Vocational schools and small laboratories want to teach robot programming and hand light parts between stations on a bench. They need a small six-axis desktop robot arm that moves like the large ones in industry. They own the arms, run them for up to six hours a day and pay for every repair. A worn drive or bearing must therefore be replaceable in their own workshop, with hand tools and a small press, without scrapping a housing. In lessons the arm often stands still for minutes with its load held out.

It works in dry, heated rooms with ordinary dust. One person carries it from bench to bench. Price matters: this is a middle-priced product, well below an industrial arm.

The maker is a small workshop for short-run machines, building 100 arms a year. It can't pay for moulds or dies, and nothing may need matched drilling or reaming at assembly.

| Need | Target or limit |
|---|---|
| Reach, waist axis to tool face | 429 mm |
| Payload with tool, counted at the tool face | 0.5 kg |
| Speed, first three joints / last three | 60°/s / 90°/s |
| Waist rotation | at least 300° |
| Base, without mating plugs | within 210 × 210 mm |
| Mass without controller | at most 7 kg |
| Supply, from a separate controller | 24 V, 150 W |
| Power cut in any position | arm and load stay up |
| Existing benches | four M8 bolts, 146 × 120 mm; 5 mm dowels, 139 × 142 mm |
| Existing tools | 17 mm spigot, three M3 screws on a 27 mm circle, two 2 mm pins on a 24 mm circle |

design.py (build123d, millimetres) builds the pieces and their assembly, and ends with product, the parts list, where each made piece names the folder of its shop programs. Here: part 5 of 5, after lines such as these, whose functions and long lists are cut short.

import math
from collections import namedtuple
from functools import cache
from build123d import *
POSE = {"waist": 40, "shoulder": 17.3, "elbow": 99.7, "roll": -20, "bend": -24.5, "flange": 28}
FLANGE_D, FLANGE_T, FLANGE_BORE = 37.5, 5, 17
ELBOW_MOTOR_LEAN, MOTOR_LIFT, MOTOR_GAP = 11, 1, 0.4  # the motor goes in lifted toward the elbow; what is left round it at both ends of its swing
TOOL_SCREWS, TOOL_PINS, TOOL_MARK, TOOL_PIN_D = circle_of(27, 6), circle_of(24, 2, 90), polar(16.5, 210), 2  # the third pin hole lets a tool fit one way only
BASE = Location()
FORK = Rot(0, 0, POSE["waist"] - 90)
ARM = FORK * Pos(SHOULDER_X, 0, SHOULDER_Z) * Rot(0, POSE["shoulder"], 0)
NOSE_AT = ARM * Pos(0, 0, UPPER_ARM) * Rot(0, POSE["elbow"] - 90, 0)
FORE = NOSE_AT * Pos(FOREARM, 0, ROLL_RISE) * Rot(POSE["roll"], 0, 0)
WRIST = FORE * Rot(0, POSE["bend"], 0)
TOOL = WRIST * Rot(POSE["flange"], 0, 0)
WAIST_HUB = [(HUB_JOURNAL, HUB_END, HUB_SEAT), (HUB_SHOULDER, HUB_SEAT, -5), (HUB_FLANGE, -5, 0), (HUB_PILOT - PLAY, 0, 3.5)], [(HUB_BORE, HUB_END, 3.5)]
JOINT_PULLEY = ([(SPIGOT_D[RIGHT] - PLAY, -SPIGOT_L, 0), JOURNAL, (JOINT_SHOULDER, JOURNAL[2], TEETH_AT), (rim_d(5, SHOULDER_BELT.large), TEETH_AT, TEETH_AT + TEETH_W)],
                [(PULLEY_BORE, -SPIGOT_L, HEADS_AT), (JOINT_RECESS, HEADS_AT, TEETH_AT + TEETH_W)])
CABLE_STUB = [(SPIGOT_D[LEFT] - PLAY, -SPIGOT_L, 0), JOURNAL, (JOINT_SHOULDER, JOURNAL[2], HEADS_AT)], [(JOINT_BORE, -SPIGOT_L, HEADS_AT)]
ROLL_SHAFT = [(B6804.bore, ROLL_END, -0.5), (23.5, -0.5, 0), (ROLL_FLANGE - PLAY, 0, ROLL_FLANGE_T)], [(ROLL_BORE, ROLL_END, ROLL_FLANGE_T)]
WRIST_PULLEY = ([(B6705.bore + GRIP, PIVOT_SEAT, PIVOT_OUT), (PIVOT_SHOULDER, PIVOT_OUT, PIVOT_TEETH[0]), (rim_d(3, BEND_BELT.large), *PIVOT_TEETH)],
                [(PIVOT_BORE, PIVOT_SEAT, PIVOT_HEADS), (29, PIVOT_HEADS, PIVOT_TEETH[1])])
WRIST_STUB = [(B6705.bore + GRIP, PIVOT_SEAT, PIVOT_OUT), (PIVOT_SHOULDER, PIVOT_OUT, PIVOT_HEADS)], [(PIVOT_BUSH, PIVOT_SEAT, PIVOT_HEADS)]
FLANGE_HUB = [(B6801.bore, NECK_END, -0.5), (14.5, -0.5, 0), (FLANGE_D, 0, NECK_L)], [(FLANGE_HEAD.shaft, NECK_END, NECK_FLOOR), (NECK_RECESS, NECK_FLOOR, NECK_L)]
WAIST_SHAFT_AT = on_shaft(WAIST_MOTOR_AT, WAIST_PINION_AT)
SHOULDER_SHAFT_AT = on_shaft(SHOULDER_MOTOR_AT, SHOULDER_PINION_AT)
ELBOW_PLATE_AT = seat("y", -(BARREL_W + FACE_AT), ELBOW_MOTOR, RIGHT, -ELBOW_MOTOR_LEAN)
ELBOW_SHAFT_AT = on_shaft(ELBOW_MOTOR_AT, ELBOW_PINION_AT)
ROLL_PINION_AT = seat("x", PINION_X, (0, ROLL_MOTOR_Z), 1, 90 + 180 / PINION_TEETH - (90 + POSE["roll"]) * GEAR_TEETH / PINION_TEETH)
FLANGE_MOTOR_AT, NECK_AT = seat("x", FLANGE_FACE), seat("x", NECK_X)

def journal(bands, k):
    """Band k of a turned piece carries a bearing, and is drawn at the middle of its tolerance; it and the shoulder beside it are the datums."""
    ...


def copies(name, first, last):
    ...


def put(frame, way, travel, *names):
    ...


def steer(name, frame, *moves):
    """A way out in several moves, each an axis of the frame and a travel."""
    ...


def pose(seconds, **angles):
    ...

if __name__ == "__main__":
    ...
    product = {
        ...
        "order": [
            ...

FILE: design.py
            {"group": "shoulder motor", "steps": [
                {"put": ["Shoulder motor stator-1", "Shoulder motor rotor-1", "Shoulder motor gear case-1", "Shoulder motor output-1"]},
                put(FORK * SHOULDER_SHAFT_AT, "+x", 5, "Key-2"),
                put(FORK, "+y", 20, "Brake disc-1", "Brake body-1"),
                put(FORK, "+y", 25, *copies("Cap screw M2.5x20", 1, 3)),]},
            {"group": "fork", "steps": [
                {"put": ["Shoulder fork-1"]},
                put(FORK, "-z", 10, *copies("Insert M4x6", 1, 6), "Waist home strip-1"),
                put(FORK, "-z", 10, "Waist hub-1"),
                put(FORK, "-z", 45, *copies("Countersunk screw M4x12", 9, 14), "Waist stop pin-1"),
                put(FORK, "-y", 55, *copies("Insert M4x8", 9, 12), *copies("Insert M3x4", 5, 7)),
                put(FORK, "+y", 55, "Insert M3x4-8", "Home switch-2"),
                put(FORK, "+y", 145, "@shoulder motor"),
                {"group": "shoulder plate", "steps": [
                    {"put": ["Shoulder motor plate-1"]},
                    put(FORK, "-y", 10, *copies("Outrigger post", 1, 2)),
                    put(FORK, "+y", 12, *copies("Countersunk screw M4x10", 7, 8)),]},
                put(FORK, "-y", 50, "@shoulder plate"),
                put(FORK, "-y", 55, *copies("Countersunk screw M3x8", 5, 8), "Tension cam-1", *copies("Washer M4", 6, 7)),
                put(FORK, "-y", 50, *copies("Spring washer M4", 5, 8)),
                put(FORK, "-y", 60, *copies("Cap screw M4x12", 5, 7), "Cap screw M4x16-1"),
                put(FORK, "-y", 10, *copies("Nut M4", 1, 3)),]},
            put(BASE, "+z", 50, "@fork"),
            put(BASE, "-z", 105, "Clamp ring-1"),
            put(BASE, "-z", 110, *copies("Countersunk screw M4x12", 15, 17)),
            put(BASE, "-z", 100, "Waist pulley-1"),
            put(BASE, "-z", 100, *copies("Washer M4", 3, 5)),
            put(BASE, "-z", 100, *copies("Spring washer M4", 2, 4)),
            put(BASE, "-z", 110, *copies("Cap screw M4x20", 1, 3)),
            put(BASE, "-z", 110, *copies("Spring pin 4x20", 1, 2)),
            {"group": "waist drive", "steps": [
                {"put": ["Waist motor stator-1", "Waist motor rotor-1", "Waist motor gear case-1", "Waist motor output-1"]},
                put(WAIST_SHAFT_AT, "+x", 5, "Key-1"),
                put(BASE, "+z", 25, "Drive plate-1"),
                put(BASE, "+z", 25, *copies("Countersunk screw M3x8", 1, 4), "Pulley 3M 20-1"),
                put(BASE, "+z", 5, "End washer-1"),
                put(BASE, "+z", 10, "Button screw M3x8-1"),
                {"put": ["Waist belt-1"], "in_place": "wound"},]},  # all four belts are endless: each is looped round its small pulley, slid over the large one and then tensioned
            put(BASE, "-z", 105, "@waist drive"),
            {"group": "tie bar", "steps": [
                {"put": ["Tie bar-1"]},
                put(BASE, "-z", 8, "Standoff M3-5"),]},
            put(BASE, "-z", 80, "@tie bar"),
            put(BASE, "-z", 80, *copies("Washer M4", 1, 2)),
            put(BASE, "-z", 85, *copies("Cap screw M4x12", 1, 4)),
            {"group": "elbow motor", "steps": [
                {"put": ["Elbow motor stator-1", "Elbow motor rotor-1", "Elbow motor gear case-1", "Elbow motor output-1"]},
                put(ARM * ELBOW_SHAFT_AT, "+x", 5, "Key-3"),
                put(ARM, "+y", 20, "Brake disc-2", "Brake body-2"),
                put(ARM, "+y", 25, *copies("Cap screw M2.5x20", 4, 6)),]},
            {"group": "upper arm", "steps": [
                {"put": ["Arm core-1"]},
                put(ARM, "-y", 12, *copies("Insert M4x8", 13, 18), *copies("Insert M4x8", 22, 23), *copies("Insert M3x4", 11, 13), *copies("Dowel 4x10", 1, 2)),
                put(ARM, "+y", 12, *copies("Insert M4x8", 19, 21), *copies("Insert M3x4", 14, 16), *copies("Dowel 4x10", 3, 4)),
                put(ARM, "-y", 10, "Right arm frame-1"),
                put(ARM, "-y", 35, "Button screw M3x8-3", *copies("Insert M3x4", 17, 18)),
                put(ARM, "+y", 35, "Left arm frame-1"),
                put(ARM, "+y", 35, *copies("Button screw M3x8", 4, 6), *copies("Insert M3x4", 19, 20), "Home switch-3"),
                put(ARM, "+y", 5, "Shoulder home strip-1"),
                steer("@elbow motor", ARM * ELBOW_PLATE_AT, ("+y", MOTOR_LIFT), ("-z", 110)),
                put(ARM, "-y", 30, "Motor plate-1"),
                put(ARM, "-y", 40, *copies("Countersunk screw M3x8", 9, 12), "Tension cam-2", *copies("Washer M3", 1, 2)),
                put(ARM, "-y", 30, *copies("Spring washer M4", 21, 22)),
                put(ARM, "-y", 45, "Cap screw M4x16-2", "Cap screw M4x20-4", *copies("Button screw M3x12", 1, 2)),]},
            {"group": "shoulder pulley", "steps": [
                {"put": ["Joint pulley-1"]},
                put(ARM, "+y", 15, "Bearing 6807 outer ring-1", "Bearing 6807 inner ring-1"),]},
            {"group": "shoulder stub", "steps": [
                {"put": ["Cable stub-1"]},
                put(ARM, "-y", 15, "Bearing 6807 outer ring-2", "Bearing 6807 inner ring-2"),
                put(ARM, "+y", 20, "Stub bush-1"),]},
            put(ARM, "+z", 100, "@upper arm"),
            put(ARM, "-y", 50, "@shoulder pulley"),
            put(ARM, "-y", 40, *copies("Spring washer M4", 12, 17)),
            put(ARM, "-y", 60, *copies("Cap screw M4x25", 1, 6)),
            put(ARM, "-y", 65, *copies("Spring pin 5x28", 1, 3)),
            put(ARM, "+y", 50, "@shoulder stub"),
            put(ARM, "+y", 40, *copies("Spring washer M4", 18, 20)),
            put(ARM, "+y", 60, *copies("Cap screw M4x25", 7, 9)),
            {"group": "shoulder belt", "steps": [
                {"put": ["Pulley 5M 18-1"]},
                {"put": ["Shoulder belt-1"], "in_place": "wound"},]},
            put(FORK, "-y", 45, "@shoulder belt"),
            put(FORK, "-y", 25, "Pinion shim-1"),
            {"group": "outrigger", "steps": [
                {"put": ["Outrigger-1"]},
                put(FORK, "-y", 8, "Bearing 688 outer ring-1", "Bearing 688 inner ring-1"),]},
            put(FORK, "-y", 25, "@outrigger"),
            put(FORK, "-y", 25, *copies("Button screw M4x10", 1, 2), "End washer-2"),
            put(FORK, "-y", 25, "Button screw M3x8-2"),
            {"group": "wrist", "steps": [
                {"put": ["Wrist body-1"]},
                put(WRIST, "-y", 8, *copies("Insert M3x4", 39, 41)),
                put(WRIST, "+y", 8, *copies("Insert M3x4", 42, 44), "Bend home strip-1"),
                put(WRIST, "-x", 80, *copies("Insert M3x4", 45, 48)),
                put(WRIST, "-x", 85, "Bearing 6801 outer ring-1", "Bearing 6801 inner ring-1"),
                put(WRIST, "+x", 12, "Home switch-6"),
                {"group": "flange hub", "steps": [
                    {"put": ["Flange hub-1"]},
                    put(TOOL, "-x", 20, "Bearing 6801 outer ring-2", "Bearing 6801 inner ring-2"),
                    put(TOOL, "-x", 5, "Home magnet-1"),
                    put(TOOL, "+x", 8, "Spring pin 2x6-1"),]},
                put(TOOL, "+x", 20, "@flange hub"),  # a forked shim behind the hub bears on the front outer ring, and a sleeve through the open back on the rear inner ring
                put(WRIST, "-x", 80, "Hub shim-1"),
                put(WRIST, "-x", 80, "Circlip 12-1"),
                {"group": "flange motor", "steps": [
                    {"put": ["Flange motor stator-1", "Flange motor rotor-1", "Flange motor gear case-1", "Flange motor output-1"]},
                    put(TOOL * FLANGE_MOTOR_AT, "+x", 5, "Flange key-1"),
                    put(WRIST, "+x", 20, "Flange motor plate-1"),
                    put(WRIST, "+x", 20, *copies("Countersunk screw M2.5x8", 1, 4)),]},
                put(WRIST, "-x", 95, "@flange motor"),
                put(WRIST, "-x", 80, *copies("Cap screw M3x8", 3, 4)),
                put(TOOL, "+x", 8, "Tool flange-1"),
                put(TOOL, "+x", 12, *copies("Cap screw M3x8", 5, 10)),
                put(WRIST, "-x", 20, "Wrist cap-1"),  # the two short leads of the wrist come out of its pivot by now, and are laid in their groove
                put(WRIST, "-x", 20, *copies("Button screw M3x6", 25, 26)),]},
            {"group": "forearm", "steps": [
                {"put": ["Forearm-1"]},
                put(FORE, "-x", 20, *copies("Insert M3x4", 25, 28), "Roll stop pin-1", "Roll home strip-1"),
                {"group": "roll shaft", "steps": [
                    {"put": ["Roll shaft-1"]},
                    put(FORE, "+x", 125, "Shaft liner-1"),]},
                put(FORE, "-x", 10, "@roll shaft"),
                put(FORE, "-x", 15, *copies("Countersunk screw M3x10", 1, 4)),
                steer("Shaft grommet-1", FORE, ("+x", 25), ("+y", 50)),  # round the four leads of the forearm, whose tails go through the elbow with the shaft
                put(FORE, "-y", 12, *copies("Insert M3x4", 29, 34)),
                put(FORE, "+y", 12, *copies("Insert M3x4", 35, 38), "Home switch-5", "Wrist plug-1"),
                put(FORE, "+y", 80, "Wrist motor stator-2", "Wrist motor rotor-2", "Wrist motor gear case-2", "Wrist motor output-2"),
                put(FORE, "-y", 20, "Bend motor plate-1"),
                put(FORE, "-y", 20, *copies("Countersunk screw M3x8", 19, 22), *copies("Button screw M3x8", 8, 9)),
                put(FORE, "-y", 15, "Pulley 3M 16-1", *copies("Pulley 3M 16 set screw", 1, 2)),
                put(FORE, "+x", 75, "@wrist"),  # its leads are then hooked out of the groove through the left seat, and get their half of the wrist plug behind the stub
                {"group": "wrist pulley", "steps": [
                    {"put": ["Wrist pulley-1"]},
                    put(FORE, "+y", 12, "Bearing 6705 outer ring-1", "Bearing 6705 inner ring-1"),]},
                put(FORE, "-y", 12, "@wrist pulley"),  # a forked shim behind the teeth bears on the outer ring
                put(FORE, "-y", 20, *copies("Countersunk screw M3x12", 1, 3)),
                {"group": "wrist stub", "steps": [
                    {"put": ["Wrist stub-1"]},
                    put(FORE, "-y", 12, "Bearing 6705 outer ring-2", "Bearing 6705 inner ring-2"),]},
                put(FORE, "+y", 12, "@wrist stub"),
                put(FORE, "+y", 15, *copies("Countersunk screw M3x12", 4, 6), "Wrist grommet-1"),
                {"put": ["Bend belt-1"], "in_place": "wound"},]},
            {"group": "roll motor", "steps": [
                {"put": ["Wrist motor stator-1", "Wrist motor rotor-1", "Wrist motor gear case-1", "Wrist motor output-1"]},
                put(NOSE_AT, "+x", 18, "Roll motor plate-1"),
                put(NOSE_AT, "+x", 15, *copies("Countersunk screw M3x8", 15, 18)),
                put(NOSE_AT, "+x", 15, "Roll pinion-1"),
                put(NOSE_AT * ROLL_PINION_AT, "+x", 8, "Set screw M3x3-1"),]},
            {"group": "elbow", "steps": [
                {"put": ["Elbow housing-1"]},
                put(NOSE_AT, "-y", 10, *copies("Insert M4x6", 7, 12)),
                put(NOSE_AT, "+y", 10, *copies("Insert M4x6", 13, 15), "Elbow home strip-1"),
                put(NOSE_AT, "-x", 75, *copies("Insert M3x4", 21, 24)),
                put(NOSE_AT, "+x", 12, "Home switch-4", "Bearing 6804 outer ring-2", "Bearing 6804 inner ring-2"),
                put(NOSE_AT, "-x", 100, "Bearing 6804 outer ring-1", "Bearing 6804 inner ring-1"),
                put(NOSE_AT, "+x", 125, "@forearm"),
                put(NOSE_AT, "-x", 90, "Shim ring-1"),
                put(NOSE_AT, "-x", 90, "Roll gear-1"),
                put(NOSE_AT, "-x", 90, "Roll key-1"),
                put(NOSE_AT, "-x", 90, "Circlip 20-1"),
                put(NOSE_AT, "-x", 90, "@roll motor"),
                put(NOSE_AT, "-x", 80, *copies("Cap screw M3x8", 1, 2)),]},  # the roll motor is plugged, and six tails hang out of the open back, clear of both frames
            {"group": "elbow pulley", "steps": [
                {"put": ["Joint pulley-2"]},
                put(NOSE_AT, "+y", 15, "Bearing 6807 outer ring-3", "Bearing 6807 inner ring-3"),]},
            {"group": "elbow stub", "steps": [
                {"put": ["Cable stub-2"]},
                put(NOSE_AT, "-y", 15, "Bearing 6807 outer ring-4", "Bearing 6807 inner ring-4"),
                put(NOSE_AT, "+y", 20, "Stub bush-2"),]},
            put(ARM, "+z", 100, "@elbow"),
            put(NOSE_AT, "-y", 35, "@elbow pulley"),
            put(NOSE_AT, "-y", 30, *copies("Spring washer M4", 23, 28)),
            put(NOSE_AT, "-y", 40, *copies("Cap screw M4x20", 5, 10)),
            put(NOSE_AT, "-y", 40, *copies("Spring pin 5x20", 1, 3)),
            put(NOSE_AT, "+y", 35, "@elbow stub"),
            put(NOSE_AT, "+y", 30, *copies("Spring washer M4", 29, 31)),
            put(NOSE_AT, "+y", 40, *copies("Cap screw M4x20", 11, 13)),
            put(NOSE_AT * Rot(0, 45, 0), "-x", 60, "Elbow cap-1"),  # the six tails have been drawn from the open back out through the stub
            put(NOSE_AT, "-x", 30, *copies("Button screw M3x6", 19, 20)),
            {"group": "elbow belt", "steps": [
                {"put": ["Pulley 5M 16-1"]},
                {"put": ["Elbow belt-1"], "in_place": "wound"},]},
            put(ARM, "-y", 30, "@elbow belt"),
            put(ARM, "-y", 10, "End washer-3"),
            put(ARM, "-y", 12, "Button screw M3x8-7"),
            put(ARM, "-y", 10, "Belt keeper-1"),
            put(ARM, "-y", 12, *copies("Countersunk screw M3x8", 13, 14)),
            {"group": "bridge", "steps": [
                {"put": ["Cable bridge-1"]},
                put(FORK, "+y", 8, *copies("Insert M3x4", 9, 10)),]},
            put(FORK, "+y", 50, "Shoulder grommet-1", "Elbow grommet-1", "Trunk grommet-1"),  # all leads have been drawn down to the base by now, one by one and without plugs
            put(FORK, "+y", 45, "@bridge"),
            put(FORK, "+y", 50, *copies("Spring washer M4", 9, 11)),
            put(FORK, "+y", 50, *copies("Cap screw M4x12", 8, 10)),
            {"put": ["Cable tie-1", "Lead tie-1"], "in_place": "tied"},  # the tails are then cut to length and crimped, and get their XH housings
            {"group": "panel", "steps": [
                {"put": ["Connector panel-1"]},
                put(BASE, "-y", 15, "Socket 8 pins-1", "Socket 9 pins-1", "Socket 10 pins-1", "Socket 7 pins-1", "Socket 4 pins-1"),
                put(BASE, "+y", 12, "Nut of socket 8 pins-1", "Nut of socket 9 pins-1", "Nut of socket 10 pins-1", "Nut of socket 7 pins-1", "Nut of socket 4 pins-1"),]},
            put(BASE, "+y", 20, "@panel"),
            put(BASE, "+y", 10, *copies("Button screw M3x6", 1, 4)),
            {"group": "foot", "steps": [
                {"put": ["Foot plate-1"]},
                put(BASE, "+z", 8, *copies("Standoff M3", 1, 4)),
                put(BASE, "+z", 8, "Junction board-1"),
                put(BASE, "+z", 10, *copies("Button screw M3x6", 5, 8)),]},
            put(BASE, "-z", 30, "@foot"),  # the board is plugged with the plate a hand's width off the base; the slack of the leads then folds in
            put(BASE, "-z", 15, *copies("Countersunk screw M4x12", 1, 4)),
            put(FORK, "-y", 30, "Right fork cover-1"),
            put(FORK, "-y", 15, *copies("Button screw M3x6", 9, 11)),
            put(FORK, "+y", 30, "Left fork cover-1"),
            put(FORK, "+y", 15, *copies("Button screw M3x6", 12, 14)),
            put(ARM, "-y", 15, "Right cheek cover-1"),
            put(ARM, "-y", 12, *copies("Button screw M3x6", 15, 16)),
            put(ARM, "+y", 15, "Left cheek cover-1"),
            put(ARM, "+y", 12, *copies("Button screw M3x6", 17, 18)),
            put(FORE, "-y", 20, "Forearm cover-1"),
            put(FORE, "-y", 20, *copies("Button screw M3x6", 21, 22), *copies("Button screw M3x10", 1, 2)),
            put(FORE, "+y", 20, "Forearm cover-2"),
            put(FORE, "+y", 20, *copies("Button screw M3x6", 23, 24), *copies("Button screw M3x10", 3, 4)),
        ],
        "show": [
            pose(1.1, waist=60, shoulder=55, elbow=80, roll=0, bend=45, flange=0),
            pose(1.4, waist=0, shoulder=5, elbow=60, roll=60, bend=-30, flange=-100),
            pose(1.3, waist=-60, shoulder=55, elbow=80, roll=0, bend=45, flange=-160),
            pose(2.2, **POSE),
        ],
        "tolerances": {"Waist hub": journal(WAIST_HUB, 0), "Joint pulley": journal(JOINT_PULLEY, 1), "Cable stub": journal(CABLE_STUB, 1),
                       "Roll shaft": journal(ROLL_SHAFT, 0), "Wrist pulley": journal(WRIST_PULLEY, 0), "Wrist stub": journal(WRIST_STUB, 0), "Flange hub": journal(FLANGE_HUB, 0),
                       "Tool flange": {"general": "ISO 2768-mK", "datums": [[0, 16, FLANGE_T], [0, FLANGE_BORE / 2, 2]],
                                       "features": [{"at": [0, FLANGE_BORE / 2, 2], "size": "H7"}, *({"at": [*spot, 2], "size": "H7", "position": 0.05} for spot in [*TOOL_PINS, TOOL_MARK])]}},
        "stands": False,
        "mounted": ["Foot plate-1"],
        "spec": {"grams": 6200, "volts": 24, "watts": 150},
    }
